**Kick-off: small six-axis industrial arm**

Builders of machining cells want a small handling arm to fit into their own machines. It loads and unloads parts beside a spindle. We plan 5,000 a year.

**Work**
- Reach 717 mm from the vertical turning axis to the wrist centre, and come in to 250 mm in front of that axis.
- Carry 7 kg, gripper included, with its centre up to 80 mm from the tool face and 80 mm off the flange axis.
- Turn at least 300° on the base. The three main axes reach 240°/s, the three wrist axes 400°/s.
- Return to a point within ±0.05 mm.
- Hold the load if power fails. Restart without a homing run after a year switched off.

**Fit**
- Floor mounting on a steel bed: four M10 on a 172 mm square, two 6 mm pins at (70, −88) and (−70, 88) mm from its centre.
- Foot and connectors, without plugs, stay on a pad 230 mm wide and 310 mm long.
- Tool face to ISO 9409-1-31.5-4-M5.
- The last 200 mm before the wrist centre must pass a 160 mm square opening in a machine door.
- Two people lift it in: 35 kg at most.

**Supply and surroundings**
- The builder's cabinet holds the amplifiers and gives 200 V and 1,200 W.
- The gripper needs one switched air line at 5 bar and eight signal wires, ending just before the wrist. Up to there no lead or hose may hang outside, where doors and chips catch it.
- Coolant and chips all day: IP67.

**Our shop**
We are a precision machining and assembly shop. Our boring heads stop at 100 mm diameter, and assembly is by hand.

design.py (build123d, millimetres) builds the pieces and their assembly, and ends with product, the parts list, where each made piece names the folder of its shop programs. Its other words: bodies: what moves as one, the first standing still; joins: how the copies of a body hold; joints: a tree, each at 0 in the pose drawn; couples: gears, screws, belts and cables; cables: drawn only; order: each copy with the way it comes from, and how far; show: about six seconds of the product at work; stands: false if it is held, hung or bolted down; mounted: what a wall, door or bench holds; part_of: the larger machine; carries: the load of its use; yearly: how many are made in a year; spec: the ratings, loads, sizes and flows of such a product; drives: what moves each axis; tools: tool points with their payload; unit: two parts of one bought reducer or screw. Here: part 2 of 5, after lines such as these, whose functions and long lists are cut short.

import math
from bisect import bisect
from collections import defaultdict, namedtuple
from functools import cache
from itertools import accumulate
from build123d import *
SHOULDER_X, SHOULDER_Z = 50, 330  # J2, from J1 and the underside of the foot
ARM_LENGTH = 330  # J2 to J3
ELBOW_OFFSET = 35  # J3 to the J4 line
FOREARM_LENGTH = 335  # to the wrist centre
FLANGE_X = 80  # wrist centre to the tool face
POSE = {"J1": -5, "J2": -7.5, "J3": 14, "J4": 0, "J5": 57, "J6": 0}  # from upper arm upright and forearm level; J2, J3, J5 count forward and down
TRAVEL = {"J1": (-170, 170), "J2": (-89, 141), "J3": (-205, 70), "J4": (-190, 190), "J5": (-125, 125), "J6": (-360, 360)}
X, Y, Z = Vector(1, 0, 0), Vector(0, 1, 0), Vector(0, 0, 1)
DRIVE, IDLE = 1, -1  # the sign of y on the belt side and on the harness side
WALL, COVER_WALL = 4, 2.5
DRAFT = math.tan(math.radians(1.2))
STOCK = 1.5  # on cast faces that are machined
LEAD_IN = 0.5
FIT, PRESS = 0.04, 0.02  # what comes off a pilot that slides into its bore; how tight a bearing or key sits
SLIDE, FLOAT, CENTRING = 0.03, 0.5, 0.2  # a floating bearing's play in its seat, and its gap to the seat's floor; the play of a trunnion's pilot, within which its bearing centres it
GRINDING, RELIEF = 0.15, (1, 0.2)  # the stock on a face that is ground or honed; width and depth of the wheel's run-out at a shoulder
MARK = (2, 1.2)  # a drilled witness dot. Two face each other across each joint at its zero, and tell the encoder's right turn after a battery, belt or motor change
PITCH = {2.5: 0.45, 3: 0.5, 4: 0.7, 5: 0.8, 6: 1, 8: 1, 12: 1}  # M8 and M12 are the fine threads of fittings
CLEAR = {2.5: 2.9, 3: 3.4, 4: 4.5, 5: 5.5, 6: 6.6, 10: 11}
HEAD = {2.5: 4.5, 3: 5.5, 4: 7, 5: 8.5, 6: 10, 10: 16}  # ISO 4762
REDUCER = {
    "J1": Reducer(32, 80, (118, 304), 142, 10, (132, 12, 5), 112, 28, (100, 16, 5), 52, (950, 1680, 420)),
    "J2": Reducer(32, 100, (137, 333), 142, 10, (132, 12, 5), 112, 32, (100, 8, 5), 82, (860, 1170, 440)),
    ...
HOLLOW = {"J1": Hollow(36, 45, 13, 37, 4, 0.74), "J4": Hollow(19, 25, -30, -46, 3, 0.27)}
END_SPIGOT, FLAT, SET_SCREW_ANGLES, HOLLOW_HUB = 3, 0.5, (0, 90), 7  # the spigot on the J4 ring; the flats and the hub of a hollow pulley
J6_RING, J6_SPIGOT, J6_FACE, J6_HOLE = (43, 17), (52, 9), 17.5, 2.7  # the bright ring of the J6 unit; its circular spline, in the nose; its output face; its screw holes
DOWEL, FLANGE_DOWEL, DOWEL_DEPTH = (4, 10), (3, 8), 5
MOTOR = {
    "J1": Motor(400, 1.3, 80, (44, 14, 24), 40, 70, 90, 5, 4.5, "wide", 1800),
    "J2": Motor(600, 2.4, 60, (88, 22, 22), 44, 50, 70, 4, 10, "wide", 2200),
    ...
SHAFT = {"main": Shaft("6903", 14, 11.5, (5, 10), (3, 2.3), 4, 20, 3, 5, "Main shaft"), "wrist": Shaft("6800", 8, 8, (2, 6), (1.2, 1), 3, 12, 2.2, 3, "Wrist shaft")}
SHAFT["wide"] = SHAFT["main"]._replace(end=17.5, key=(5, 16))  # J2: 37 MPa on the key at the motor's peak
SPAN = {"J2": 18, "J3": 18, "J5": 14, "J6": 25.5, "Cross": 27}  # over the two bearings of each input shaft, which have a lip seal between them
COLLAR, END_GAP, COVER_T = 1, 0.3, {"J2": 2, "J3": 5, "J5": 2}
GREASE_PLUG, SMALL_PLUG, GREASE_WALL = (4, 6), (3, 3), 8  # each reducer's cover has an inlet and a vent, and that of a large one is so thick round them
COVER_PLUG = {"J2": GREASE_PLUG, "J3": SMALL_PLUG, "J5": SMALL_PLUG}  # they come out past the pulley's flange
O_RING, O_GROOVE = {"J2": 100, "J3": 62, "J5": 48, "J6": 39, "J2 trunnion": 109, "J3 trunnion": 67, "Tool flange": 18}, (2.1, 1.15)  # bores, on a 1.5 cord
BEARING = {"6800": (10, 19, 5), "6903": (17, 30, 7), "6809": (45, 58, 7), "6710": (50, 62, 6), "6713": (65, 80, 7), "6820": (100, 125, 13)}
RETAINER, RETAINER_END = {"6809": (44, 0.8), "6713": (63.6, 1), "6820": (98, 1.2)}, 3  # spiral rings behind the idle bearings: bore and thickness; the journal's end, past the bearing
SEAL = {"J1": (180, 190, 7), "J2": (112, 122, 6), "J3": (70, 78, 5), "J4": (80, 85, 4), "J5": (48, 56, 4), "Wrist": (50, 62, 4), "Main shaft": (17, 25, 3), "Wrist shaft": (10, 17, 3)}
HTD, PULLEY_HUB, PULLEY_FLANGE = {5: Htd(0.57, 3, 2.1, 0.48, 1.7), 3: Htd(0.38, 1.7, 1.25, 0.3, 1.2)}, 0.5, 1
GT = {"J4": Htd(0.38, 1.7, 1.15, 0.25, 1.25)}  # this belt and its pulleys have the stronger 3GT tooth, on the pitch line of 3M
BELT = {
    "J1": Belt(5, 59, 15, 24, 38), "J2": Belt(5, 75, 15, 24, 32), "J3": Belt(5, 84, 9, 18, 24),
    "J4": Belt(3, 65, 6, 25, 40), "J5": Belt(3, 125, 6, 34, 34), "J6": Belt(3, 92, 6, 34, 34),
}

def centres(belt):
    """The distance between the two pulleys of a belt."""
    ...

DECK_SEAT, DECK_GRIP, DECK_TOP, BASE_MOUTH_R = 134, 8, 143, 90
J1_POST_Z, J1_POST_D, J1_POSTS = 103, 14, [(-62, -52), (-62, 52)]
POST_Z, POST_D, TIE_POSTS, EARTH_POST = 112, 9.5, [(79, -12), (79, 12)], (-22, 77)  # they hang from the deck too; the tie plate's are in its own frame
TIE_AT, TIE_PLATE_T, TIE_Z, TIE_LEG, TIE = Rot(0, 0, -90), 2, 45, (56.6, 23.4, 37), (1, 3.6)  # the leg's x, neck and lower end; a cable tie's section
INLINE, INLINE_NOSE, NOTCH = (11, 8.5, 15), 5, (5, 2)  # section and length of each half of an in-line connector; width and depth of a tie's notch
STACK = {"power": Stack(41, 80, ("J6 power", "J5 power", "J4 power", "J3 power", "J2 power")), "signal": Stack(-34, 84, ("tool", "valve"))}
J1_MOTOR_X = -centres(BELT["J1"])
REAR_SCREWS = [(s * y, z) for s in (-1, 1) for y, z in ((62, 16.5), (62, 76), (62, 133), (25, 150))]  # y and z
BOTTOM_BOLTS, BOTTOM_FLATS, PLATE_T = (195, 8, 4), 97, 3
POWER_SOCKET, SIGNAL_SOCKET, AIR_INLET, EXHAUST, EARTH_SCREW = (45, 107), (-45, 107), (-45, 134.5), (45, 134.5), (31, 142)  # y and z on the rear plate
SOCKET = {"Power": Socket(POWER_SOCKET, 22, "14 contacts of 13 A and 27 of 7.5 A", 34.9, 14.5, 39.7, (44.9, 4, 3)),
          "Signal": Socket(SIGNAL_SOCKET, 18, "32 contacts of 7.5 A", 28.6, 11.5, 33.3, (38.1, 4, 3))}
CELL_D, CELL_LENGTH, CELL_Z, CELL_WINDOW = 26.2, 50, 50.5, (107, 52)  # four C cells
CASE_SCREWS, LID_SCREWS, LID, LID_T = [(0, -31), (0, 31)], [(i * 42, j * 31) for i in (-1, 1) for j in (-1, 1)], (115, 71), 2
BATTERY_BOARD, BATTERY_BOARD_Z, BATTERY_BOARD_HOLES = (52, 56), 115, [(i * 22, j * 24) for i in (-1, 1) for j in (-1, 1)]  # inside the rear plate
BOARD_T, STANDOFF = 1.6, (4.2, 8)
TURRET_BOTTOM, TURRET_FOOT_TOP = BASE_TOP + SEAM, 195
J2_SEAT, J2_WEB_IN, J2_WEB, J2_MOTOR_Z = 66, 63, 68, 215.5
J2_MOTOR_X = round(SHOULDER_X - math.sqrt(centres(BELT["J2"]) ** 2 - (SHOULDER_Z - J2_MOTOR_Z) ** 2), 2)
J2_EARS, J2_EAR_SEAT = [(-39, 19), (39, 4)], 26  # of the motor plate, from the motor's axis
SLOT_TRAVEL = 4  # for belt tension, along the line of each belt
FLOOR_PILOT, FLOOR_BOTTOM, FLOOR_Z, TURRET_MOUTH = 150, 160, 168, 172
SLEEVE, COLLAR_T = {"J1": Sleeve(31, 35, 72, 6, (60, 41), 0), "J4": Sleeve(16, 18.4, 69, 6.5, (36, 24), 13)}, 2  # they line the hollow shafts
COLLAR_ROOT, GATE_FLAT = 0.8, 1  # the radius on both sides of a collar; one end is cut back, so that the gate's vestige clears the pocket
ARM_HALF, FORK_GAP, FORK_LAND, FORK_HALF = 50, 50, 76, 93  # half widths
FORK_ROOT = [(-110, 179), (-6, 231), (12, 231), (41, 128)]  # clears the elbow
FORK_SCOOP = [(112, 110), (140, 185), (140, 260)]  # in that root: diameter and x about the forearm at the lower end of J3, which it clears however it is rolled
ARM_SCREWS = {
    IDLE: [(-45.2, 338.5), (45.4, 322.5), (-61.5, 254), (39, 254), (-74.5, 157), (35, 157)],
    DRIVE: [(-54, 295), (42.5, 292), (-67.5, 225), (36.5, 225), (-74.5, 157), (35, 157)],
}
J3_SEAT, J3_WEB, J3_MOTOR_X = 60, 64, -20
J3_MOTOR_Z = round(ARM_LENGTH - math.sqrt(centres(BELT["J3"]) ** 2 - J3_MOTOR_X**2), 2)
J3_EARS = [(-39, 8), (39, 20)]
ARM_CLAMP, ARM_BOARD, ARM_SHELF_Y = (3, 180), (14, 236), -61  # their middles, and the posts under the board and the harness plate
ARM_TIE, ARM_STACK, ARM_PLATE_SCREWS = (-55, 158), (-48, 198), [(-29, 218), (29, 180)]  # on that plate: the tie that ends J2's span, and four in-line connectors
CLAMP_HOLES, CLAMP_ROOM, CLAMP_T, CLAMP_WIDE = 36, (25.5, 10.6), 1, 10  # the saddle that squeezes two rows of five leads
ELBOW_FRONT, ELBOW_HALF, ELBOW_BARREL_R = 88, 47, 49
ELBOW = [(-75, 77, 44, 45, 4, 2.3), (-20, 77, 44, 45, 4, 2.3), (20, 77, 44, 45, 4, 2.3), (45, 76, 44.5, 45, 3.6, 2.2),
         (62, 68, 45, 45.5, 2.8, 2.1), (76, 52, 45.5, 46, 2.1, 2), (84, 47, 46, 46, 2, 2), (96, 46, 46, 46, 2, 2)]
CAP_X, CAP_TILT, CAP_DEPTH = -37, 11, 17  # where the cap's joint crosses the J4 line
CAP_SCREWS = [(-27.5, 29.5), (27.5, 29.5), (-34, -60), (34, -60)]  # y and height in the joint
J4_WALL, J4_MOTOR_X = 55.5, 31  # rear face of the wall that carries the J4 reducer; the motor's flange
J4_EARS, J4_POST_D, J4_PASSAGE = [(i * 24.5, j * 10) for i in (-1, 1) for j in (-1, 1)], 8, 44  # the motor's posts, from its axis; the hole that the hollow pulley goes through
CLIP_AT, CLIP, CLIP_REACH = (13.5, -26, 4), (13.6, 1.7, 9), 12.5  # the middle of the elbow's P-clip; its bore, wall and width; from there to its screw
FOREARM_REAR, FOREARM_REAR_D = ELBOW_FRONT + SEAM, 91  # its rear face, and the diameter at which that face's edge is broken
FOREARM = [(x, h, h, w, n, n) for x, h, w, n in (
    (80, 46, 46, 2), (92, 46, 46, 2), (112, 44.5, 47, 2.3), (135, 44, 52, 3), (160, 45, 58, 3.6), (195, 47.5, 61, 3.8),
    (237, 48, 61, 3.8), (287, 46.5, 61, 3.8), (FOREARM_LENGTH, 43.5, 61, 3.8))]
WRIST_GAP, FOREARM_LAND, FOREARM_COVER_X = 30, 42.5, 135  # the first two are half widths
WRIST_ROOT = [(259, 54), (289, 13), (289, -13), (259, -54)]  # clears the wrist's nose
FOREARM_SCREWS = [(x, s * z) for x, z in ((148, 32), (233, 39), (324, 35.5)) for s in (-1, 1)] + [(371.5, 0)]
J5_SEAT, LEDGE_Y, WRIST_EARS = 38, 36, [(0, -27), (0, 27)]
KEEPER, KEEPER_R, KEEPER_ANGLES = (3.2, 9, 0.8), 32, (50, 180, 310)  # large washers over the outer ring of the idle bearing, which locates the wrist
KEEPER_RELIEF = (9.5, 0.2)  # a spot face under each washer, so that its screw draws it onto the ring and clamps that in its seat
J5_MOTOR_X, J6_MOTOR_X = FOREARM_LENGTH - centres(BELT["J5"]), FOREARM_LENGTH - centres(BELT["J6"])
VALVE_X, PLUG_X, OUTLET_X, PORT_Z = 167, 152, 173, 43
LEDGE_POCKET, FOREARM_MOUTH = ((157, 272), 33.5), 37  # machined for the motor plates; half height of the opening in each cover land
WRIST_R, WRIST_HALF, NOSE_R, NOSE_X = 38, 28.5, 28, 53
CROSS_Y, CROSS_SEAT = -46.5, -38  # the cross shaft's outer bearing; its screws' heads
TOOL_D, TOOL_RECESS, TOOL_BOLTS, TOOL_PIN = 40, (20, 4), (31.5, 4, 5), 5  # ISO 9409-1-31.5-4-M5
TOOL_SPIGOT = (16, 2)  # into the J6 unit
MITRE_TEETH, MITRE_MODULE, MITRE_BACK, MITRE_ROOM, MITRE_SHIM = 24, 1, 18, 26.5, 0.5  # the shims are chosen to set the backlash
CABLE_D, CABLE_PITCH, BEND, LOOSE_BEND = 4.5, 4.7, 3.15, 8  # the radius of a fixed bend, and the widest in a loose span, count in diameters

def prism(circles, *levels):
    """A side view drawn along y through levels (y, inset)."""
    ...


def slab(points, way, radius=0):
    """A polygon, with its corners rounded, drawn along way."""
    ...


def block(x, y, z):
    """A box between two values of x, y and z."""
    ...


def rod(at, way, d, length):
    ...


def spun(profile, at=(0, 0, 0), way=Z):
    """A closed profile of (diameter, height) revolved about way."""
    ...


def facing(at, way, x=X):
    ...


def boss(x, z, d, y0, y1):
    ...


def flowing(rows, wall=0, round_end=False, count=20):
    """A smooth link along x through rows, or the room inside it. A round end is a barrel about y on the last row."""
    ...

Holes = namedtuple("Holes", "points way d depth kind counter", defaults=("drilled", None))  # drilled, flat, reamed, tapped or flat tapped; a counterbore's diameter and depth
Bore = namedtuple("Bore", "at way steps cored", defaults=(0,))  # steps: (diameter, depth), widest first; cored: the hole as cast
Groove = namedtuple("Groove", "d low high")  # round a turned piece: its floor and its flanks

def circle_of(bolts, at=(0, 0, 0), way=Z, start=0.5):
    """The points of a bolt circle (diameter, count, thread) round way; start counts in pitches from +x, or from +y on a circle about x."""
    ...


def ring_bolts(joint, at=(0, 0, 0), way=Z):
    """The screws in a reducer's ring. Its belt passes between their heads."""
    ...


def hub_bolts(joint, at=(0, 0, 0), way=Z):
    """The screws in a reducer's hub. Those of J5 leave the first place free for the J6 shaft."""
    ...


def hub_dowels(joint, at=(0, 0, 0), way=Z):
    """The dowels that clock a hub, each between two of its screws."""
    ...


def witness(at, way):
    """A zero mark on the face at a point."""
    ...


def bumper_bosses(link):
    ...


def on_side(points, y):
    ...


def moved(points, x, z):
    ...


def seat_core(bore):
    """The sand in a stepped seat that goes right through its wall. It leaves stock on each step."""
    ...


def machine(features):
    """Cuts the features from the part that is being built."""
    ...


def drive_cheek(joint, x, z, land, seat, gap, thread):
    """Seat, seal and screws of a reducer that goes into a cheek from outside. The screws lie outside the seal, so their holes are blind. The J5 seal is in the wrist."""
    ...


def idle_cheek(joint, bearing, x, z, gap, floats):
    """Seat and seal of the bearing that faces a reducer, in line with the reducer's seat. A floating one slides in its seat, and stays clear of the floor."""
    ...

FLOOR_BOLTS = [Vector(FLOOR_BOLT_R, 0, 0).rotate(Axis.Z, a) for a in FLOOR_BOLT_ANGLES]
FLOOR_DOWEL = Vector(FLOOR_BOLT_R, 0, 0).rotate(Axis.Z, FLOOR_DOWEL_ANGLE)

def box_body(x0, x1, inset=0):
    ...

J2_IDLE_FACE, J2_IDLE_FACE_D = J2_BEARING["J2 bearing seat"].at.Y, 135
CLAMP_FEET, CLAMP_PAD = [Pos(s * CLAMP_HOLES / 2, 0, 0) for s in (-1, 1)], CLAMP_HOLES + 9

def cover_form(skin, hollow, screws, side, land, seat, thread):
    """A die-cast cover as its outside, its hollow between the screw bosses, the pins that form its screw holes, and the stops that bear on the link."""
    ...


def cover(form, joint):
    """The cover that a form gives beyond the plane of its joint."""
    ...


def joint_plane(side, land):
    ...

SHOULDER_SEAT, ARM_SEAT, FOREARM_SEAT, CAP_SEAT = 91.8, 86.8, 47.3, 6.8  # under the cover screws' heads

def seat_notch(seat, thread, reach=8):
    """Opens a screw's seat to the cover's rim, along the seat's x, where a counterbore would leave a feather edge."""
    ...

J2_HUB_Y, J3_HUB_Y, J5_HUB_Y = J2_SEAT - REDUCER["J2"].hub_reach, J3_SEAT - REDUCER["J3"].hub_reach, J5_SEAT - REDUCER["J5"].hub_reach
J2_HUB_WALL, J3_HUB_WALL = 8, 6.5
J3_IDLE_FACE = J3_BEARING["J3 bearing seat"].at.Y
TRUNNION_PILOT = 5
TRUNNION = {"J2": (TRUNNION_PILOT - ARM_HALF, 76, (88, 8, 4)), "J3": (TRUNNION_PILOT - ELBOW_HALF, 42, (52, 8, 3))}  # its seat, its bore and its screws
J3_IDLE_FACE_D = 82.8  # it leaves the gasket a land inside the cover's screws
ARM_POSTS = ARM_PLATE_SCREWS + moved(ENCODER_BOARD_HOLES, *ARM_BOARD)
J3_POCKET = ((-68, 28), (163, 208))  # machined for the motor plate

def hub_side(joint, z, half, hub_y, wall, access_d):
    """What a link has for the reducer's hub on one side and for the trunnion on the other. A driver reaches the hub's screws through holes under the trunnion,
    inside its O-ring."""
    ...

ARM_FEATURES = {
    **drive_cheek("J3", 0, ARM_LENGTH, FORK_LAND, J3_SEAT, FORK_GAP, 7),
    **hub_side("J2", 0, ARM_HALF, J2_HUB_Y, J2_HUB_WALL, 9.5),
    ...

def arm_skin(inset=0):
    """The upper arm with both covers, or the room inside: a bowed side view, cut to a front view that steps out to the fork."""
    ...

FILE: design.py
def fork_gap(grow=0):
    """The gap between the upper arm's cheeks, in which the elbow swings, and the scoop that the forearm folds into."""
    root = [(x - 0.5 * grow * (x > 0), z - 1.15 * grow - grow * (x > 50)) for x, z in FORK_ROOT]
    gap = slab([(x, -FORK_GAP - grow, z) for x, z in [*root, (80, root[-1][1]), (80, 410), (-110, 410)]], Y * 2 * (FORK_GAP + grow), 12)
    profile = [(0, FORK_SCOOP[0][1]), *((d + 2 * grow, x) for d, x in FORK_SCOOP), (0, FORK_SCOOP[-1][1])]
    scoop = Pos(0, 0, ARM_LENGTH) * Rot(0, TRAVEL["J3"][1], 0) * spun(profile, Z * ELBOW_OFFSET, X)
    return gap.fuse(scoop & block((0, 80), (-FORK_GAP - grow, FORK_GAP + grow), (0, ARM_LENGTH)))


@cache
def arm_form():
    """The upper arm as cast: its outside, and the sand cores with their prints."""
    land, hub_d, (seat, bore, _) = FORK_LAND + STOCK, REDUCER["J2"].hub_d, TRUNNION["J2"]
    with BuildPart() as outside:
        add(arm_skin())
        add(block((-120, 120), (-land, land), (-100, 420)), mode=Mode.INTERSECT)
        add(spun([(0, J2_HUB_Y + STOCK), (hub_d - 5, J2_HUB_Y + STOCK), (hub_d - 2, ARM_HALF + 1), (0, ARM_HALF + 1)], way=Y), mode=Mode.SUBTRACT)
    with BuildPart() as room:
        add(arm_skin(WALL))
        add(fork_gap(WALL), mode=Mode.SUBTRACT)
        add(boss(0, 0, hub_d + 8, J2_HUB_Y - J2_HUB_WALL - STOCK, ARM_HALF), mode=Mode.SUBTRACT)
        add(boss(0, 0, hub_d + 8, -ARM_HALF, seat + 8), mode=Mode.SUBTRACT)
        add(boss(0, ARM_LENGTH, 100, J3_IDLE_FACE - STOCK, J3_SEAT + 5), mode=Mode.SUBTRACT)
        ledge = (J3_WEB - 8, J3_WEB + STOCK)
        add([block((-90, J3_MOTOR_X - 32), ledge, (165, 200)), block((J3_MOTOR_X + 32, 50), ledge, (184, 206))], mode=Mode.SUBTRACT)
        add([boss(x, z, 7, ARM_SHELF_Y - STOCK, -FORK_GAP) for x, z in ARM_POSTS], mode=Mode.SUBTRACT)
        for side in (DRIVE, IDLE):
            add([boss(x, z, 9, side * (FORK_GAP + 2), side * land) for x, z in ARM_SCREWS[side]], mode=Mode.SUBTRACT)
        add([seat_core(ARM_FEATURES[name]) for name in ("J3 reducer seat", "J3 bearing seat")])
        add(spun([(0, 30), (bore, 30), (bore, ARM_HALF), (bore - 2, ARM_HALF + 20), (0, ARM_HALF + 20)], way=-Y))
    return outside.part, [room.part, fork_gap().cut(*bumper_bosses("upper arm"))]


def make_upper_arm():
    outside, cores = arm_form()
    (x0, x1), (z0, z1) = J3_POCKET
    with BuildPart() as arm:
        add(outside)
        for core in cores:
            add(core, mode=Mode.SUBTRACT)
        add([block((-120, 120), (s * FORK_LAND, s * 100), (100, 420)) for s in (DRIVE, IDLE)], mode=Mode.SUBTRACT)
        add(slab(on_side([(x0, z0), (x1, z0), (x1, z1), (x0, z1)], J3_WEB), Y * 15, 5.5), mode=Mode.SUBTRACT)
        add(boss(0, ARM_LENGTH, J3_IDLE_FACE_D, J3_IDLE_FACE, -FORK_LAND), mode=Mode.SUBTRACT)
        add([boss(x, z, 10, ARM_SHELF_Y, -FORK_LAND) for x, z in ARM_POSTS], mode=Mode.SUBTRACT)
        machine(ARM_FEATURES)
    return arm.part


@cache
def arm_cover_form(side):
    return cover_form(arm_skin(), arm_skin(COVER_WALL), ARM_SCREWS[side], side, FORK_LAND, ARM_SEAT, 3)


def make_arm_belt_cover():
    return cover(arm_cover_form(DRIVE), joint_plane(DRIVE, FORK_LAND))


def make_arm_harness_cover():
    return cover(arm_cover_form(IDLE), joint_plane(IDLE, FORK_LAND))


# ================================================================ elbow housing
CAP = Pos(CAP_X, 0, 0) * Rot(0, CAP_TILT, 0) * Rot(0, 0, 90)  # the cap comes off along its own y
CAP_WAY = (-X).rotate(Axis.Y, CAP_TILT)
CAP_JOINT = Plane(origin=X * CAP_X, z_dir=CAP_WAY)
J4_SEAT = FOREARM_REAR - REDUCER["J4"].ring_t
J4_HUB_X = J4_SEAT - REDUCER["J4"].hub_reach
J4_MOTOR_Z = -centres(BELT["J4"])
J4_WALL_FACE = 63  # diameter of the face under the hub's screws and the bracket
J4_POSTS = [Vector(J4_MOTOR_X + SHAFT["wrist"].plate_t, y, J4_MOTOR_Z + z) for y, z in J4_EARS]
ELBOW_FEATURES = {
    "J4 reducer seat": Bore(X * ELBOW_FRONT, -X, ((SEAL["J4"][1], SEAL["J4"][2]), (REDUCER["J4"].ring_d + 2, ELBOW_FRONT - J4_HUB_X - 3),
                                                  (REDUCER["J4"].hub_d, ELBOW_FRONT - J4_HUB_X), (J4_PASSAGE, ELBOW_FRONT - J4_WALL + 2)), J4_PASSAGE - 4),
    "J4 motor plate screws": Holes(J4_POSTS, X, 3, 8, "tapped"),
    "J4 hub screws": Holes(hub_bolts("J4", X * J4_HUB_X, X), -X, CLEAR[3], 9),
    "J4 hub dowel": Holes(hub_dowels("J4", X * J4_HUB_X, X), -X, DOWEL[0], DOWEL_DEPTH, "reamed"),
    **hub_side("J3", -ELBOW_OFFSET, ELBOW_HALF, J3_HUB_Y, J3_HUB_WALL, 6.7),
    "cap screws": Holes([(CAP * Pos(x, 0, z)).position for x, z in CAP_SCREWS], -CAP_WAY, 3, 7.5, "tapped"),
    "J3 mark": witness((0, -41.5, 20), Y),
    "J4 mark": witness((ELBOW_FRONT - 4, -46, 0), Y),
}


@cache
def elbow_form():
    """The elbow housing as cast: its outside, and the sand core with its prints."""
    d, half, j3, (seat, bore, _) = 2 * ELBOW_BARREL_R, ELBOW_HALF, -Z * ELBOW_OFFSET, TRUNNION["J3"]
    hub_d, wall_y, front = REDUCER["J3"].hub_d, J3_HUB_Y - J3_HUB_WALL - 0.5, ELBOW_FRONT + STOCK
    with BuildPart() as outside:
        add(flowing(ELBOW))
        add(spun([(0, -half), (d - 16, -half), (d - 8, 7 - half), (d - 6, 0), (d - 8, half - 7), (d - 16, half), (0, half)], j3, Y))
        split(bisect_by=CAP_JOINT.offset(STOCK), keep=Keep.BOTTOM)
        split(bisect_by=Plane.YZ.offset(front), keep=Keep.BOTTOM)
        add(spun([(0, J3_HUB_Y + STOCK), (hub_d - 5, J3_HUB_Y + STOCK), (hub_d - 3, half + 1), (0, half + 1)], j3, Y), mode=Mode.SUBTRACT)
    with BuildPart() as room:
        add(flowing(ELBOW, WALL))
        split(bisect_by=Plane.YZ.offset(J4_WALL - STOCK), keep=Keep.BOTTOM)
        add([boss(0, -ELBOW_OFFSET, hub_d + 7, wall_y, half), boss(0, -ELBOW_OFFSET, hub_d + 7, -half, seat + 7)], mode=Mode.SUBTRACT)
        add([rod((CAP * Pos(x, STOCK, z)).position, -CAP_WAY, 9, 14) for x, z in CAP_SCREWS], mode=Mode.SUBTRACT)
        add([rod(p - X * STOCK, X, J4_POST_D, J4_WALL - J4_MOTOR_X) for p in J4_POSTS], mode=Mode.SUBTRACT)
        nose, neck = REDUCER["J4"].ring_d - 2, ELBOW_FEATURES["J4 reducer seat"].cored
        add(spun([(0, 40), (neck, 40), (neck, J4_HUB_X + 4.5), (nose, J4_HUB_X + 4.5), (nose, front + 20), (0, front + 20)], way=X))
        add(spun([(0, 25), (bore, 25), (bore, half), (bore - 2, half + 15), (0, half + 15)], j3, -Y))
    return outside.part, [room.part]


def make_elbow_housing():
    outside, cores = elbow_form()
    with BuildPart() as elbow:
        add(outside)
        add(cores, mode=Mode.SUBTRACT)
        split(bisect_by=CAP_JOINT, keep=Keep.BOTTOM)
        split(bisect_by=Plane.YZ.offset(ELBOW_FRONT), keep=Keep.BOTTOM)
        add(rod(X * J4_WALL, -X, J4_WALL_FACE, STOCK + 1), mode=Mode.SUBTRACT)
        add([rod(p, -X, J4_POST_D + 1, STOCK + 1) for p in J4_POSTS], mode=Mode.SUBTRACT)
        machine(ELBOW_FEATURES)
    return elbow.part


def cap_skin(inset=0):
    """The elbow cap's outside, or its hollow."""
    _, below, above, half, *full = ELBOW[0]
    stretch = 1 / math.cos(math.radians(CAP_TILT))
    crown = ((-1, -0.1, -0.2, -0.1, 0), (5, 0.5, 1.1, 0.6, 0), (10, 1.3, 3.6, 1.9, 0.2), (14, 3, 10, 4.8, 0.7), (CAP_DEPTH, 9, 24, 13, 1))
    rows = [(depth - inset * k, below * stretch - low, above * stretch - high, half - narrow, *full) for depth, low, high, narrow, k in crown]
    return flowing(rows, inset, count=16).rotate(Axis.Z, 90)


@cache
def elbow_cap_form():
    return cover_form(cap_skin(), cap_skin(COVER_WALL), CAP_SCREWS, DRIVE, 0, CAP_SEAT, 3)


def make_elbow_cap():
    return cover(elbow_cap_form(), joint_plane(DRIVE, 0))


# ================================================================ forearm
J5_BEARING = idle_cheek("J5", "6809", FOREARM_LENGTH, 0, WRIST_GAP, floats=False)
FOREARM_WALL = FOREARM_REAR + END_SPIGOT + 0.5 + SLEEVE["J4"].wall  # the inner face of its rear wall
SLEEVE_IN = {"J1": Pos(0, 0, FLOOR_Z), "J4": facing(X * FOREARM_WALL, X, Z)}  # in the turret floor and in the forearm
FOREARM_FEATURES = {
    "J4 reducer pilot": Bore(X * FOREARM_REAR, X, ((REDUCER["J4"].hub_d, END_SPIGOT + 0.5), (SLEEVE["J4"].d, 12))),
    "J4 reducer screws": Holes(ring_bolts("J4", X * FOREARM_REAR, X), X, 3, 7, "tapped"),
    **drive_cheek("J5", FOREARM_LENGTH, 0, FOREARM_LAND, J5_SEAT, WRIST_GAP, 6.2),
    "J5 motor and valve screws": Holes(on_side(moved(WRIST_EARS, J5_MOTOR_X, 0) + moved(WRIST_EARS, VALVE_X, 0), LEDGE_Y), -Y, 3, 8, "tapped"),
    "belt side cover screws": Holes(on_side(FOREARM_SCREWS, FOREARM_LAND), -Y, 3, 7, "tapped"),
    **J5_BEARING,
    "bearing keeper screws": Holes([Vector(FOREARM_LENGTH, -FOREARM_LAND, 0) + (X * KEEPER_R).rotate(Axis.Y, a) for a in KEEPER_ANGLES], Y, 3, 8, "tapped", KEEPER_RELIEF),
    "J6 motor screws": Holes(on_side(moved(WRIST_EARS, J6_MOTOR_X, 0), -LEDGE_Y), Y, 3, 8, "tapped"),
    "idle side cover screws": Holes(on_side(FOREARM_SCREWS, -FOREARM_LAND), Y, 3, 7, "tapped"),
    "tool socket": Holes([Vector(PLUG_X, 0, PORT_Z)], -Z, 12, 11, "tapped"),
    "air outlet": Holes([Vector(OUTLET_X, 0, PORT_Z)], -Z, 8, 11, "tapped"),
    "J4 mark": witness((FOREARM_REAR + 4, -46, 0), Y),
    "J5 mark": witness((FOREARM_LENGTH + 42.5, -WRIST_GAP - 3, 0), -X),
}
PORT_FACES = [(PLUG_X, 20), (OUTLET_X, 14)]  # spot faces on top
COVER_END = [(FOREARM_COVER_X + 90, 0, 90), (420, 0, 70)]  # the covers take all of the sides ahead of a round end


@cache
def forearm_skin(inset=0):
    return flowing(FOREARM, inset, round_end=True, count=36)


def collar_outline(joint, play=0):
    """A sleeve's collar, or its pocket, where it leaves the wall."""
    sleeve = SLEEVE[joint]
    with BuildSketch(Plane.XY.offset(COLLAR_T - sleeve.wall), mode=Mode.PRIVATE) as collar:
        SlotOverall(*(size + play for size in sleeve.collar))
    return collar.sketch.face()


def collar_pocket(joint):
    """The chamfer in its floor leads the sleeve in, and clears the collar's root."""
    d, floor = SLEEVE[joint].d, COLLAR_T - SLEEVE[joint].wall
    lead_in = spun([(0, floor), (d + 2 * COLLAR_ROOT, floor), (d - 2, floor + COLLAR_ROOT + 1), (0, floor + COLLAR_ROOT + 1)])
    return [SLEEVE_IN[joint] * cutter for cutter in (Solid.extrude(collar_outline(joint, 0.6), -Z * (COLLAR_T + 1)), lead_in)]


def wrist_gap(grow=0):
    """The gap between the forearm's cheeks, in which the wrist swings."""
    root = [(x - 1.2 * grow, z) for x, z in WRIST_ROOT]
    rear = root[0][0]
    return slab(on_side([*root, (rear, -70), (400, -70), (400, 70), (rear, 70)], -WRIST_GAP - grow), Y * 2 * (WRIST_GAP + grow), 7)


@cache
def forearm_form():
    """The forearm as cast: its outside, and the sand cores with their prints."""
    land, rear = FOREARM_LAND + STOCK, FOREARM_REAR - STOCK
    with BuildPart() as outside:
        add(forearm_skin())
        split(bisect_by=Plane.YZ.offset(rear))
        add([prism(COVER_END, (s * land, 1.5), (s * 70, 0.5)) for s in (DRIVE, IDLE)], mode=Mode.SUBTRACT)
    with BuildPart() as room:
        add(forearm_skin(WALL))
        add(block((FOREARM_WALL, FOREARM_LENGTH - 39), (-70, 70), (-60, 60)), mode=Mode.INTERSECT)
        add(wrist_gap(WALL), mode=Mode.SUBTRACT)
        add(slab([(PLUG_X - 10, -9, 35), (OUTLET_X + 8, -9, 35), (OUTLET_X + 8, 9, 35), (PLUG_X - 10, 9, 35)], Z * 20, 8), mode=Mode.SUBTRACT)
        for s in (DRIVE, IDLE):
            add(block((FOREARM_REAR, 170), (s * (FOREARM_LAND - WALL), s * 70), (-60, 60)).cut(prism(COVER_END, (-80, 6), (80, 6))), mode=Mode.SUBTRACT)
            add([block((LEDGE_POCKET[0][0] + 4, 280), (s * WRIST_GAP, s * (LEDGE_Y + STOCK)), (k * 21.5, k * 60)) for k in (-1, 1)], mode=Mode.SUBTRACT)
            add([block((LEDGE_POCKET[0][0] + 4, FOREARM_LENGTH), (s * WRIST_GAP, s * 70), (k * FOREARM_MOUTH, k * 60)) for k in (-1, 1)], mode=Mode.SUBTRACT)
            add([boss(x, z, 9, s * (WRIST_GAP + 1), s * land) for x, z in FOREARM_SCREWS if x < J6_MOTOR_X], mode=Mode.SUBTRACT)
    with BuildPart() as gap:
        add(wrist_gap())
        add([seat_core(FOREARM_FEATURES[name]) for name in ("J5 reducer seat", "J5 bearing seat")])
    return outside.part, [room.part, gap.part]


def make_forearm():
    outside, cores = forearm_form()
    (x0, x1), z = LEDGE_POCKET
    with BuildPart() as arm:
        add(outside)
        for core in cores:
            add(core, mode=Mode.SUBTRACT)
        split(bisect_by=Plane.YZ.offset(FOREARM_REAR))
        add(spun([(FOREARM_REAR_D - 2, -1), (FOREARM_REAR_D + 4, -1), (FOREARM_REAR_D + 4, 2)], X * FOREARM_REAR, X), mode=Mode.SUBTRACT)
        for s in (DRIVE, IDLE):
            add(prism(COVER_END, (s * FOREARM_LAND, -0.5), (s * 70, -0.5)), mode=Mode.SUBTRACT)
            add(slab(on_side([(x0, -z), (x1, -z), (x1, z), (x0, z)], s * LEDGE_Y), Y * s * 10, 5.5), mode=Mode.SUBTRACT)
        add([rod((x, 0, PORT_Z), Z, d, 6) for x, d in PORT_FACES], mode=Mode.SUBTRACT)
        machine(FOREARM_FEATURES)
        add(collar_pocket("J4"), mode=Mode.SUBTRACT)
    return arm.part


@cache
def forearm_cover_form():
    """The seat of the screw at the tip is open to the rim."""
    skin, hollow = (forearm_skin(inset) & prism(COVER_END, (FOREARM_LAND - 3, inset - 0.2), (70, inset + 1.3)) for inset in (0, COVER_WALL))
    skin, hollow, pins, stops = cover_form(skin, hollow, FOREARM_SCREWS, DRIVE, FOREARM_LAND, FOREARM_SEAT, 3)
    x, z = FOREARM_SCREWS[-1]
    return skin, hollow, [*pins, seat_notch(Plane(origin=(x, FOREARM_SEAT, z), x_dir=X, z_dir=Y), 3)], stops


def make_forearm_cover():
    return cover(forearm_cover_form(), joint_plane(DRIVE, FOREARM_LAND))


# ================================================================ wrist body
J6_COVER_X = NOSE_X - J6_SPIGOT[1] - 3
CROSS_PILOT_Y = -WRIST_HALF + 3
WRIST_BORE, WRIST_SHOULDER_Y = BEARING["6710"][1] - PRESS, WRIST_HALF - SEAL["Wrist"][2] - BEARING["6710"][2]  # for the seal and the bearing that run on the J5 ring
WRIST_FEATURES = {
    "J5 hub seat": Bore(Y * WRIST_HALF, -Y, ((WRIST_BORE, WRIST_HALF - WRIST_SHOULDER_Y), (58, WRIST_HALF - WRIST_SHOULDER_Y + 0.5), (REDUCER["J5"].hub_d, WRIST_HALF - J5_HUB_Y))),
    "J5 hub dowels": Holes(hub_dowels("J5", Y * J5_HUB_Y, Y), -Y, DOWEL[0], DOWEL_DEPTH, "reamed"),
    "cross shaft seat": Bore(-Y * WRIST_HALF, Y, ((SEAL["J5"][0], WRIST_HALF + CROSS_PILOT_Y), (MITRE_ROOM, WRIST_HALF + MITRE_ROOM / 2 + 0.75))),
    "J5 hub screws": Holes(hub_bolts("J5", Y * CROSS_PILOT_Y, Y), Y, CLEAR[4], J5_HUB_Y - CROSS_PILOT_Y + 1),
    "J6 reducer seat": Bore(X * NOSE_X, -X, ((J6_SPIGOT[0], NOSE_X - J6_COVER_X), (MITRE_ROOM + 0.5, NOSE_X - 2))),
    "J6 reducer screws": Holes(ring_bolts("J6", X * J6_COVER_X, X), -X, 2.5, 6, "tapped"),
    "J5 and J6 mark": witness((NOSE_X - 4, -NOSE_R, 0), Y),
}
for name, way in (("inlet", -Z), ("vent", Z)):  # of the mitre gears' grease room
    mouth = X * -2 - way * WRIST_R
    WRIST_FEATURES[f"grease {name}"] = Holes([mouth], way, GREASE_PLUG[0] - PITCH[GREASE_PLUG[0]], WRIST_R - MITRE_ROOM / 2 + 2)
    WRIST_FEATURES[f"plug of the grease {name}"] = Holes([mouth], way, GREASE_PLUG[0], GREASE_PLUG[1] + 2, "tapped")


@cache
def wrist_form():
    """The wrist body as cast: its outside, and the sand core with its prints."""
    d, half, front, hub_d = 2 * WRIST_R, WRIST_HALF, NOSE_X + STOCK, REDUCER["J5"].hub_d
    with BuildPart() as outside:
        add(spun([(0, -half), (d - 8, -half), (d - 1.5, 3 - half), (d, 0), (d - 1.5, half - 3), (d - 8, half), (0, half)], way=Y))
        add(rod((0, 0, 0), X, 2 * NOSE_R, front))
        step = WRIST_SHOULDER_Y + STOCK
        add(spun([(0, J5_HUB_Y + STOCK), (hub_d - 5, J5_HUB_Y + STOCK), (hub_d - 4, step), (WRIST_BORE - 5, step), (WRIST_BORE - 3, half + 1), (0, half + 1)], way=Y), mode=Mode.SUBTRACT)
    with BuildPart() as room:
        mouth = J6_SPIGOT[0] - 3
        add(spun([(0, 0), (MITRE_ROOM - 4, 0), (MITRE_ROOM - 4, J6_COVER_X + STOCK), (mouth, J6_COVER_X + STOCK), (mouth, front + 20), (0, front + 20)], way=X))
        add(spun([(0, -12.5), (MITRE_ROOM - 3, -12.5), (MITRE_ROOM - 3, half), (MITRE_ROOM - 5, half + 15), (0, half + 15)], way=-Y))
    return outside.part, [room.part]


def make_wrist_body():
    outside, cores = wrist_form()
    with BuildPart() as wrist:
        add(outside)
        add(cores, mode=Mode.SUBTRACT)
        split(bisect_by=Plane.YZ.offset(NOSE_X), keep=Keep.BOTTOM)
        machine(WRIST_FEATURES)
    return wrist.part

# ================================================================ turned and milled pieces of the drives
def tube(bore, d, z0, z1, edge=0):
    """The profile of a ring, with its outer edges chamfered."""
    return [(bore, z0), (d - 2 * edge, z0), (d, z0 + edge), (d, z1 - edge), (d - 2 * edge, z1), (bore, z1)]


def turned(profile, features=None, grooves=()):
    """A piece that is revolved about z, grooved, and then drilled."""
    with BuildPart() as part:
        add(spun(profile))
        for groove in grooves:
            add(spun(tube(groove.d, groove.d + 3, groove.low, groove.high)), mode=Mode.SUBTRACT)
        machine(features or {})
    return part.part


def retainer_groove(bearing, z):
    """For the spiral ring behind a bearing that ends at z."""
    d, t = RETAINER[bearing]
    return Groove(d, z, z + t + 0.1)


def csk_profile(thread, top, bottom):
    """A hole with the countersink for ISO 10642, from its mouth down."""
    wide = round(2.24 * thread + 0.1, 1)
    return [(wide, top), (CLEAR[thread], top - (wide - CLEAR[thread]) / 2), (CLEAR[thread], bottom)]


def inner_ring_d(bearing):
    bore, d, _ = BEARING[bearing]
    return round(bore + 0.32 * (d - bore), 1)


J1_HUB_Z = DECK_SEAT + REDUCER["J1"].hub_reach
FLOOR_FEATURES = {
    "hub screws": Holes(hub_bolts("J1", Z * J1_HUB_Z), Z, CLEAR[5], FLOOR_Z - J1_HUB_Z + 1),
    "hub dowel": Holes(hub_dowels("J1", Z * J1_HUB_Z), Z, DOWEL[0], FLOOR_Z - J1_HUB_Z + 1, "reamed"),
    "turret dowel": Holes([FLOOR_DOWEL + Z * FLOOR_BOTTOM], Z, DOWEL[0], TURRET_BOTTOM - FLOOR_BOTTOM + 1, "reamed"),
    "turret screws": Holes([p + Z * FLOOR_BOTTOM for p in FLOOR_BOLTS], Z, CLEAR[6], TURRET_BOTTOM - FLOOR_BOTTOM + 1),
}


def floor_profile():
    d, hub, pilot, hole, top, c = SEAL["J1"][0], REDUCER["J1"].hub_d, FLOOR_PILOT - FIT, SLEEVE["J1"].d, TURRET_BOTTOM + 2, LEAD_IN
    return [(hole, J1_HUB_Z), (hub, J1_HUB_Z), (hub, FLOOR_BOTTOM + c), (hub + 2 * c, FLOOR_BOTTOM), (d - 2, FLOOR_BOTTOM), (d, FLOOR_BOTTOM + 1),
            (d, TURRET_BOTTOM), (pilot, TURRET_BOTTOM), (pilot, top - c), (pilot - 2 * c, top), (FLOOR_PILOT - 6, top), (FLOOR_PILOT - 18, FLOOR_Z),
            (hole + 2 * c, FLOOR_Z), (hole, FLOOR_Z - c)]


def make_turret_floor():
    with BuildPart() as floor:
        add(turned(floor_profile(), FLOOR_FEATURES))
        add(collar_pocket("J1"), mode=Mode.SUBTRACT)
    return floor.part


def sleeve_profile(joint, stock=0):
    """It is pressed into the wall behind z = 0, and runs clear through the reducer's hollow shaft. Its bore has draft from both ends."""
    bore, d, length, wall, _, tongue = SLEEVE[joint]
    tight, mouth, band = d + 0.08 + 2 * stock, bore + 0.7, COLLAR_T - wall
    return [(mouth, tongue), (d - 0.1, tongue), (d - 0.1, 0), (tight, -0.5 + stock), (tight, band), (d - 0.1, band), (d - 0.1, -length), (mouth, -length), (bore, -length / 2)]


def make_sleeve(joint, stock=0):
    (_, d, _, wall, (collar, _), tongue), profile = SLEEVE[joint], sleeve_profile(joint, stock)
    with BuildPart() as sleeve:
        add(spun(profile))
        with BuildSketch(Plane.XZ):  # the radii at the collar's root, which run out into its draft
            (band, top), r = profile[4], COLLAR_ROOT
            upper, lower = (band / 2 + r, top + r), (profile[5][0] / 2 + r, -wall - r)
            Polygon((d / 2 - 0.5, lower[1]), lower, (lower[0], -wall), (d / 2 + 2.5, 0.3 - wall), (d / 2 + 2.5, top - 0.3), (upper[0], top), upper, (d / 2 - 0.5, upper[1]), align=None)
            with Locations(upper, lower):
                Circle(r, mode=Mode.SUBTRACT)
        revolve(axis=Axis.Z)
        with BuildPart():  # its collar, which thins from the parting
            extrude(collar_outline(joint), COLLAR_T, -Z)
            lens = [(-2 * d, y, COLLAR_T / 2 - wall + s * (COLLAR_T / 2 - abs(y) * DRAFT / 2)) for s in (1, -1) for y in (-s * d, 0, s * d)]
            add(slab(lens, X * 4 * d), mode=Mode.INTERSECT)
            add(rod((0, 0, 0), -Z, d - 1, 10), mode=Mode.SUBTRACT)
            for s in (1, -1):
                split(bisect_by=Plane(origin=X * (collar / 2 - GATE_FLAT), z_dir=X + Y * s * DRAFT), keep=Keep.BOTTOM)
        if tongue:  # a half pipe, to which the harness is tied
            add(block((0, d), (-d, d), (0, tongue)), mode=Mode.SUBTRACT)
    return sleeve.part


TIE_FOOT = (TIE_POSTS[0][0] + 6, 2 * TIE_POSTS[1][1] + 10)  # its outer end and its width


def stack_tie_x(stack):
    """A stack's tie goes round the sockets, and leaves the plugs free."""
    return stack.x + math.copysign(INLINE[2] / 2, stack.x)


def tie_leg_face():
    """The tie plate's leg up to its bend, with a wing for each stack of connectors, and notches for the ties."""
    (_, neck, low), wide = TIE_LEG, TIE_FOOT[1]
    with BuildSketch() as leg:
        with Locations((0, low)):
            Rectangle(wide, POST_Z - 2 * TIE_PLATE_T - low, align=(Align.CENTER, Align.MIN))
        with Locations(*((s * (neck + wide) / 2, TIE_Z) for s in (-1, 1))):
            Rectangle(wide, NOTCH[0], mode=Mode.SUBTRACT)
        for stack in STACK.values():
            end, half = 2 * stack_tie_x(stack) - stack.x, len(stack.leads) * INLINE[1] / 2 + NOTCH[1]
            with Locations((end / 2, stack.z)):
                Rectangle(abs(end), 2 * half)
            with Locations(*((stack_tie_x(stack), stack.z + s * half) for s in (-1, 1))):
                Rectangle(NOTCH[0], 2 * NOTCH[1], mode=Mode.SUBTRACT)
    return leg.face()


def make_tie_plate():
    """An angle under the J1 reducer: the harness is plugged in on its wings and tied to its leg, and lies in a loop from there to the sleeve."""
    x, t, (end, foot) = TIE_LEG[0], TIE_PLATE_T, TIE_FOOT
    with BuildPart() as plate:
        with BuildSketch(Plane.XZ) as strip:
            Polygon((x, POST_Z - 3 * t), (x + t, POST_Z - 3 * t), (x + t, POST_Z - t), (end, POST_Z - t), (end, POST_Z), (x, POST_Z), align=None)
            for corner, radius in (((x + t, POST_Z - t), t), ((x, POST_Z), 2 * t)):
                fillet([v for v in strip.vertices() if math.dist((v.X, v.Y), corner) < 0.01], radius)
        extrude(amount=foot / 2, both=True)
        extrude(Plane.YZ.offset(x) * tie_leg_face(), t, X)
        add([rod((u, v, POST_Z), -Z, CLEAR[4], t) for u, v in TIE_POSTS], mode=Mode.SUBTRACT)
    return plate.part


TRUNNION_END = {"J2": ("6820", J2_IDLE_FACE), "J3": ("6713", J3_IDLE_FACE)}


def trunnion_length(joint):
    return TRUNNION[joint][0] - TRUNNION_END[joint][1] + RETAINER_END


def trunnion_profile(joint):
    """From its seat: the pilot and the seal's track, a shoulder for the inner ring, and the journal. Both mouths are eased for the harness."""
    bearing, bore, end, c = TRUNNION_END[joint][0], TRUNNION[joint][1], trunnion_length(joint), LEAD_IN
    d, journal, step = REDUCER[joint].hub_d - FIT, BEARING[bearing][0] + PRESS / 2, end - RETAINER_END - BEARING[bearing][2]
    shoulder, pilot = inner_ring_d(bearing) - 1, REDUCER[joint].hub_d - CENTRING
    return [(bore + 2, 0), (pilot - 2 * c, 0), (pilot, c), (pilot, TRUNNION_PILOT + c), (d, TRUNNION_PILOT + 2 * c), (d, step - 0.5), (shoulder, step - 0.5), (shoulder, step),
            (journal, step), (journal, end - c), (journal - 2 * c, end), (bore + 2, end), (bore, end - 1), (bore, 1)]


def trunnion_grooves(joint):
    """For the O-ring on its pilot, and for the ring that holds its bearing."""
    wide, deep = O_GROOVE
    return [Groove(REDUCER[joint].hub_d - 2 * deep, 1.5, 1.5 + wide), retainer_groove(TRUNNION_END[joint][0], trunnion_length(joint) - RETAINER_END)]


TRUNNION_SCREW = {"J2": 30, "J3": 25}


def trunnion_features(joint):
    bolts, end = TRUNNION[joint][2], trunnion_length(joint)
    counter = HEAD[bolts[2]] + 0.5, end + 2 * bolts[2] - TRUNNION_SCREW[joint]
    return {"screws": Holes(circle_of(bolts, Z * end, start=0), -Z, CLEAR[bolts[2]], end + 1, counter=counter)}


def make_trunnion(joint):
    return turned(trunnion_profile(joint), trunnion_features(joint), trunnion_grooves(joint))


# Each input shaft runs in a housing of its own. Shaft and housing count z from the outer face of the bearing under the pulley.
SHAFT_OF = {"J1": "wide", "J2": "wide", "J3": "main", "J4": "wrist", "J5": "wrist", "J6": "wrist", "Cross": "wrist"}
CROSS_NOSE = -FOREARM_LAND - CROSS_Y  # to the outer face of the wrist's idle bearing
CROSS_END, CROSS_GROOVE = RETAINER_END - CROSS_NOSE, retainer_groove("6809", -CROSS_NOSE)
J6_FLANGE_Z = MITRE_BACK + MITRE_SHIM - J6_COVER_X


def cover_back(name):
    """The inner face of a reducer's cover."""
    return -COVER_T[name] - 1.5 if name == "J5" else -GREASE_WALL


def housing_profile(name):
    """Two bearing seats with the seal's seat between them, in a cover for the reducer or in the wrist's trunnion."""
    shaft, span, c = SHAFT[SHAFT_OF[name]], SPAN[name], 0.3
    (_, d, t), seal = BEARING[shaft.bearing], SEAL[shaft.seal][1]
    if name == "Cross":
        (journal, _, wide), track, foot = BEARING["6809"], SEAL["J5"][0], CROSS_Y - CROSS_PILOT_Y
        outside = [(d + 5, 0), (d + 5, CROSS_END), (journal - 1, CROSS_END), (journal + PRESS / 2, CROSS_END - 0.5), (journal + PRESS / 2, -CROSS_NOSE - wide),
                   (track - FIT / 2, -CROSS_NOSE - wide), (track - FIT / 2, foot + 0.5), (track - 1, foot), (MITRE_ROOM - 0.5, foot), (MITRE_ROOM - 0.5, -span)]
    elif name == "J6":
        flange, foot = J6_SPIGOT[0] - FIT / 2, J6_FLANGE_Z
        outside = [(MITRE_ROOM - 1, 0), (MITRE_ROOM, -0.5), (MITRE_ROOM, foot), (flange - 0.6, foot), (flange, foot - 0.3), (flange, -span)]
    else:
        hub, back = max(d + 6, round(REDUCER[name].ring_d / 3.5)), cover_back(name)
        flange, pilot, foot = REDUCER[name].ring_d - 0.2, REDUCER[name].room_d - FIT, -COVER_T[name]
        outside = [(flange, 0), (flange, foot), (pilot, foot), (pilot, back + 0.5), (pilot - 1, back), (hub, back), (hub, -span)]
    end, d = outside[-1][1], d - PRESS / 2
    return [*outside, (d + 2 * c, end), (d, end + c), (d, t - span), (seal, t - span), (seal, -t), (d, -t), (d, -c), (d + 2 * c, 0)]


def housing_features(name):
    if name == "Cross":
        screws = [Vector(p.X, p.Y, CROSS_END) for p in hub_bolts("J5")]
        return {"screws": Holes(screws, -Z, CLEAR[4], CROSS_PILOT_Y - CROSS_Y + CROSS_END + 1, counter=(HEAD[4] + 0.4, CROSS_SEAT - CROSS_Y + CROSS_END))}
    if name == "J6":
        return {"screws": Holes(ring_bolts(name, Z * -SPAN[name]), Z, J6_HOLE, SPAN[name] + J6_FLANGE_Z + 1)}
    bolts, thread = REDUCER[name].ring_bolts, COVER_PLUG[name][0]
    ports = [X * s * (REDUCER[name].room_d / 2 - thread + 0.5) for s in (-1, 1)]
    return {"screws": Holes(ring_bolts(name), -Z, CLEAR[bolts[2]], COVER_T[name] + 1), "grease ports": Holes(ports, -Z, thread, 1.5 - cover_back(name), "tapped")}


def make_housing(name):
    return turned(housing_profile(name), housing_features(name), [CROSS_GROOVE] * (name == "Cross"))


def shaft_ends(name):
    """The pulley's shoulder and end, then the gear's. The ends fall short, so that the caps clamp what is keyed on."""
    shaft, collar = SHAFT[SHAFT_OF[name]], -SPAN[name] - COLLAR
    return (0, shaft.end - END_GAP), (collar, collar - shaft.end + END_GAP)


def shaft_profile(name, stock=0):
    """The journal carries both bearings and the seal, whose track is hardened to 52 HRC and plunge ground."""
    shaft, span, c = SHAFT[SHAFT_OF[name]], SPAN[name], 0.3
    (_, top), (collar, bottom) = shaft_ends(name)
    d, journal, wide = shaft.d - 0.02, BEARING[shaft.bearing][0] + 2 * stock, round(inner_ring_d(shaft.bearing) - 0.8)
    return [(0, top), (d - 2 * c, top), (d, top - c), (d, 0), (journal - 2 * (c + stock), 0), (journal, -c - stock), (journal, -span), (wide, -span), (wide, collar),
            (d, collar), (d, bottom + c), (d - 2 * c, bottom), (0, bottom)]


def shaft_relief(name):
    wide, deep = RELIEF
    return Groove(BEARING[SHAFT[SHAFT_OF[name]].bearing][0] - 2 * deep, -SPAN[name], wide - SPAN[name])


def shaft_features(name):
    thread, ((_, top), (_, bottom)) = SHAFT[SHAFT_OF[name]].thread, shaft_ends(name)
    return {"pulley end": Holes([Z * top], -Z, thread, 2 * thread + 1, "tapped"), "gear end": Holes([Z * bottom], Z, thread, 2 * thread + 1, "tapped")}


def key_places(name):
    shaft = SHAFT[SHAFT_OF[name]]
    return [facing((shaft.d / 2 - shaft.keyseat[0], 0, (a + b) / 2), X, Z) for a, b in shaft_ends(name)]


def make_key(kind, tight=0):
    wide, length = SHAFT[kind].key
    with BuildPart() as key:
        with BuildSketch():
            SlotOverall(length, wide - tight)
        extrude(amount=wide)
    return key.part


def make_shaft(name):
    with BuildPart() as shaft:
        add(turned(shaft_profile(name), shaft_features(name), [shaft_relief(name)]))
        add([place * make_key(SHAFT_OF[name], PRESS) for place in key_places(name)], mode=Mode.SUBTRACT)  # keyseats, DIN 6885 P9
    return shaft.part


def keyed_bore(kind, length):
    shaft = SHAFT[kind]
    return [rod((0, 0, 0), Z, shaft.d, length), block((0, shaft.d / 2 + shaft.keyseat[1]), (-shaft.key[0] / 2, shaft.key[0] / 2), (0, length))]


def tooth_form(joint):
    return GT.get(joint, HTD[BELT[joint].pitch])


def pulley_d(pitch, teeth):
    return round(teeth * pitch / math.pi - 2 * HTD[pitch].line, 2)


def flange_d(pitch, teeth):
    return round(pulley_d(pitch, teeth) + 4.5)


def pulley_of(joint, end):
    """The name of the pulley on a belt's motor or input, and what it is bought by: pitch, teeth, and the kind of shaft or the hollow unit that it sits on."""
    belt = BELT[joint]
    teeth = belt.motor_teeth if end == "motor" else belt.input_teeth
    if end == "input" and joint in HOLLOW:
        return f"{joint} hollow pulley", belt.pitch, teeth, joint
    return f"{'Wide pulley' if SHAFT_OF[joint] == 'wide' else 'Pulley'} {teeth}T", belt.pitch, teeth, SHAFT_OF[joint]


def cap_profile(kind, d):
    shaft = SHAFT[kind]
    return [(d, 0), (d, shaft.cap_t - 0.5), (d - 1, shaft.cap_t), *csk_profile(shaft.thread, shaft.cap_t, 0)]


def make_cap(kind, d):
    return turned(cap_profile(kind, d))


TOOL_T = FLANGE_X - NOSE_X - J6_FACE
TOOL_FEATURES = {
    "tool screws": Holes(circle_of(TOOL_BOLTS, Z * TOOL_T), -Z, TOOL_BOLTS[2], TOOL_T + 2, "tapped"),
    "tool pin": Holes(circle_of(TOOL_BOLTS, Z * TOOL_T, start=0)[:1], -Z, TOOL_PIN, 6, "reamed"),
    "hub screws": Holes(hub_bolts("J6", Z * TOOL_T), -Z, CLEAR[3] - 0.2, TOOL_T + 1, counter=(HEAD[3] + 0.3, 3.5)),
    "hub dowel": Holes(hub_dowels("J6", Z * TOOL_T), -Z, FLANGE_DOWEL[0], TOOL_T + 1, "reamed"),
    "grease port": Holes([Z * (TOOL_T - TOOL_RECESS[1])], -Z, GREASE_PLUG[0], TOOL_T - TOOL_RECESS[1] + TOOL_SPIGOT[1] + 1.5, "tapped"),
    "J6 mark": Holes([Vector(-TOOL_D / 2, 0, TOOL_T / 2)], X, MARK[0], 0.5),
}


def tool_flange_profile():
    (recess, deep), (spigot, high), c = TOOL_RECESS, TOOL_SPIGOT, LEAD_IN
    return [(0, -high), (spigot - 2 * c, -high), (spigot - FIT, c - high), (spigot - FIT, 0), (TOOL_D - 0.02, 0), (TOOL_D - 0.02, TOOL_T - c), (TOOL_D - 2 * c, TOOL_T),
            (recess + 0.6, TOOL_T), (recess, TOOL_T - 0.3), (recess, TOOL_T - deep), (0, TOOL_T - deep)]


def make_tool_flange():
    return turned(tool_flange_profile(), TOOL_FEATURES)


def motor_bolts(size):
    return (MOTOR[size].bolt_circle, 4, MOTOR[size].thread)


# The ears of each motor's plate, seen on its shaft, their thread, and the way in which their slots run.
PLATE_EARS = {
    "J1": ([(x - J1_MOTOR_X, y) for x, y in J1_POSTS], 6, 0),
    "J2": ([(-x, z) for x, z in J2_EARS], 5, math.degrees(math.atan2(SHOULDER_Z - J2_MOTOR_Z, J2_MOTOR_X - SHOULDER_X))),
    "J3": ([(x, -z) for x, z in J3_EARS], 4, math.degrees(math.atan2(J3_MOTOR_Z - ARM_LENGTH, -J3_MOTOR_X))),
    "J4": (J4_EARS, 3, 90),
    "Wrist": (WRIST_EARS, 3, 0),
}
MOTOR_OF = {name: name if name in MOTOR else "Wrist" for name in (*POSE, *PLATE_EARS)}


@cache
def motor_plate_face(name):
    """The plate as the laser cuts it."""
    motor, (ears, thread, way) = MOTOR[MOTOR_OF[name]], PLATE_EARS[name]
    side, rim = max(motor.square, 42), thread + 2
    with BuildSketch() as plate:
        if name == "J4":  # it is no higher than its motor, so that the belt is seen over it, and its lower corners follow the housing
            (x, y), half = max(ears), motor.square / 2
            edge = [(x + rim, -half), (x + rim, y + rim), (half, half)]
            Polygon(*edge, *((-u, v) for u, v in edge[::-1]), align=None)
            fillet(plate.vertices(), 3)
        else:
            RectangleRounded(side, side, 3)
            for x, y in ears:
                sideways = abs(x) > abs(y)
                with Locations((x / 2, y) if sideways else (x, y / 2)):
                    RectangleRounded(*((abs(x) + 2 * rim, 2 * rim + 2 + SLOT_TRAVEL * bool(way)) if sideways else (2 * rim + 5, abs(y) + 2 * rim)), 3)
        Circle(motor.pilot / 2 + 0.1, mode=Mode.SUBTRACT)
        with Locations(*ears):
            SlotCenterToCenter(SLOT_TRAVEL, CLEAR[thread], rotation=way, mode=Mode.SUBTRACT)
    return plate.face()


def plate_t(name):
    return SHAFT[MOTOR[MOTOR_OF[name]].shaft].plate_t


def motor_plate_features(name):
    size, t = MOTOR_OF[name], plate_t(name)
    return {"motor screws": Holes(circle_of(motor_bolts(size), Z * t), -Z, MOTOR[size].thread, t + 1, "tapped")}


def make_motor_plate(name):
    with BuildPart() as plate:
        extrude(motor_plate_face(name), plate_t(name), Z)
        machine(motor_plate_features(name))
    return plate.part


# The J4 bracket steadies the end of the sleeve, and its boss carries the harness's clip. It goes on after the belt is tensioned, and hides only a quarter of the pulley.
# The leads slip out through the gap in its eye. Its x and y are the elbow's y and z.
BRACKET_HIGH, BRACKET_T, BRACKET_ROOM, BRACKET_EYE, BRACKET_GAP, BRACKET_HOLE = J4_WALL - J4_MOTOR_X, 3, 45, 26, 6, SLEEVE["J4"].d + 0.4
BRACKET_BOSS, BRACKET_BOSS_D = Vector(CLIP_AT[1] + CLIP_REACH, CLIP_AT[2], CLIP_AT[0] + CLIP[0] / 2 + CLIP[1] - J4_MOTOR_X), 7
BRACKET_SCREWS = (4, 5, 6, 7)  # the hub's screws that pass through it: twelve hold the forearm when it is off
BRACKET_FEATURES = {"hub screws": Holes([hub_bolts("J4", Z * BRACKET_HIGH)[k] for k in BRACKET_SCREWS], -Z, CLEAR[3], BRACKET_HIGH + 0.5),
                    "clip screw": Holes([BRACKET_BOSS], Z, 3, 8, "tapped")}


def bracket_outline():
    with BuildSketch() as plate:
        Circle(J4_WALL_FACE / 2 - 0.1)
        Rectangle(J4_WALL_FACE, J4_WALL_FACE, align=(Align.MAX, Align.MIN), mode=Mode.INTERSECT)
        Circle(BRACKET_EYE / 2)
        fillet([v for v in plate.vertices() if v.X < 1 and math.hypot(v.X, v.Y) < BRACKET_ROOM / 2], 7)
    return plate.face()


def make_j4_bracket():
    with BuildPart() as bracket:
        extrude(bracket_outline(), BRACKET_HIGH, Z)
        add(rod(BRACKET_BOSS, Z, BRACKET_BOSS_D, -BRACKET_BOSS.Z))
        add([rod(Z * BRACKET_T, Z, BRACKET_ROOM, BRACKET_HIGH), rod((0, 0, 0), Z, BRACKET_HOLE, BRACKET_T)], mode=Mode.SUBTRACT)
        add(block((-BRACKET_GAP / 2, BRACKET_GAP / 2), (-BRACKET_EYE, 0), (0, BRACKET_T)), mode=Mode.SUBTRACT)
        machine(BRACKET_FEATURES)
    return bracket.part


# ================================================================ sheet pieces, gaskets and boards
def around(centre, points):
    return [Vector(centre[0] + p[0], centre[1] + p[1]) for p in map(tuple, points)]


# The rear plate is drawn as seen from inside: its x and y are the base's y and z, and its outer face is z = 0.
REAR_FEATURES = {
    "connector screws": Holes([p for socket in SOCKET.values() for p in around(socket.at, circle_of(socket.bolts))], Z, 3, PLATE_T + 1, "tapped"),
    "lid screws": Holes(around((0, CELL_Z), LID_SCREWS), Z, 3, PLATE_T + 1, "tapped"),
    "air ports": Holes([Vector(AIR_INLET), Vector(EXHAUST)], Z, 8, PLATE_T + 1, "tapped"),
    "earth screw": Holes([Vector(EARTH_SCREW)], Z, 4, PLATE_T + 1, "tapped"),
}


STANDOFFS = around((0, BATTERY_BOARD_Z), BATTERY_BOARD_HOLES)


def box_face(inset=0):
    return Plane.YZ.to_local_coords(box_body(0, 1, inset).faces().sort_by(Axis.X)[0])


@cache
def rear_plate_face():
    with BuildSketch() as plate:
        add(box_face())
        with Locations((0, CELL_Z)):
            RectangleRounded(*CELL_WINDOW, 2, mode=Mode.SUBTRACT)
        for socket in SOCKET.values():
            with Locations(socket.at):
                Circle(socket.d / 2 + 0.15, mode=Mode.SUBTRACT)
        with Locations(*REAR_SCREWS):
            Circle(CLEAR[4] / 2, mode=Mode.SUBTRACT)
        with Locations(*STANDOFFS):
            Circle(STANDOFF[0] / 2, mode=Mode.SUBTRACT)
    return plate.face()


def make_rear_plate():
    with BuildPart() as plate:
        extrude(rear_plate_face(), PLATE_T, Z)
        add([spun([(0, 0), *csk_profile(3, 0, -PLATE_T), (0, -PLATE_T)], p, -Z) for p in around((0, CELL_Z), CASE_SCREWS)], mode=Mode.SUBTRACT)
        machine(REAR_FEATURES)
    return plate.part


@cache
def battery_lid_face():
    with BuildSketch() as lid:
        RectangleRounded(*LID, 6)
        with Locations(*LID_SCREWS):
            Circle(CLEAR[3] / 2, mode=Mode.SUBTRACT)
    return lid.face()


def make_battery_lid():
    with BuildPart() as lid:
        extrude(battery_lid_face(), LID_T, Z)
    return lid.part


def bottom_plate_face():
    with BuildSketch() as plate:
        RegularPolygon(BOTTOM_FLATS, 8, major_radius=False, rotation=22.5)
        fillet(plate.vertices(), 6)
    return plate.face()


def make_bottom_plate():
    with BuildPart() as plate:
        extrude(bottom_plate_face(), PLATE_T, Z)
        add([spun([(0, 0), *csk_profile(4, 0, -PLATE_T), (0, -PLATE_T)], p, -Z) for p in circle_of(BOTTOM_BOLTS)], mode=Mode.SUBTRACT)
    return plate.part


def make_harness_clamp():
    (wide, high), t = CLAMP_ROOM, CLAMP_T
    with BuildPart() as clamp:
        with BuildSketch(Plane.XZ) as strip:
            half = [(CLAMP_PAD / 2, 0), (CLAMP_PAD / 2, t), (wide / 2 + t, t), (wide / 2 + t, high + t)]
            Polygon(*half, *((-x, z) for x, z in half[::-1]), (-wide / 2, 0), (-wide / 2, high), (wide / 2, high), (wide / 2, 0), align=None)
            for corners, radius in ((((wide / 2, high), (wide / 2 + t, t)), t), (((wide / 2, 0), (wide / 2 + t, high + t)), 2 * t)):
                fillet([v for v in strip.vertices() if any(math.dist((abs(v.X), v.Y), p) < 0.01 for p in corners)], radius)
        extrude(amount=CLAMP_WIDE / 2, both=True)
        with Locations(*CLAMP_FEET):
            Hole(CLEAR[3] / 2)
    return clamp.part


# The harness plate has the upper arm's x and z as its x and y.
ARM_TIE_WIDE, ARM_STACK_TIE = 3 * CABLE_PITCH + CABLE_D, (ARM_STACK[0], ARM_STACK[1] - INLINE[2] / 2)
HARNESS_PLATE_FEATURES = {"clamp screws": Holes([foot.position + Vector(*ARM_CLAMP, PLATE_T) for foot in CLAMP_FEET], -Z, 3, PLATE_T + 1, "tapped")}
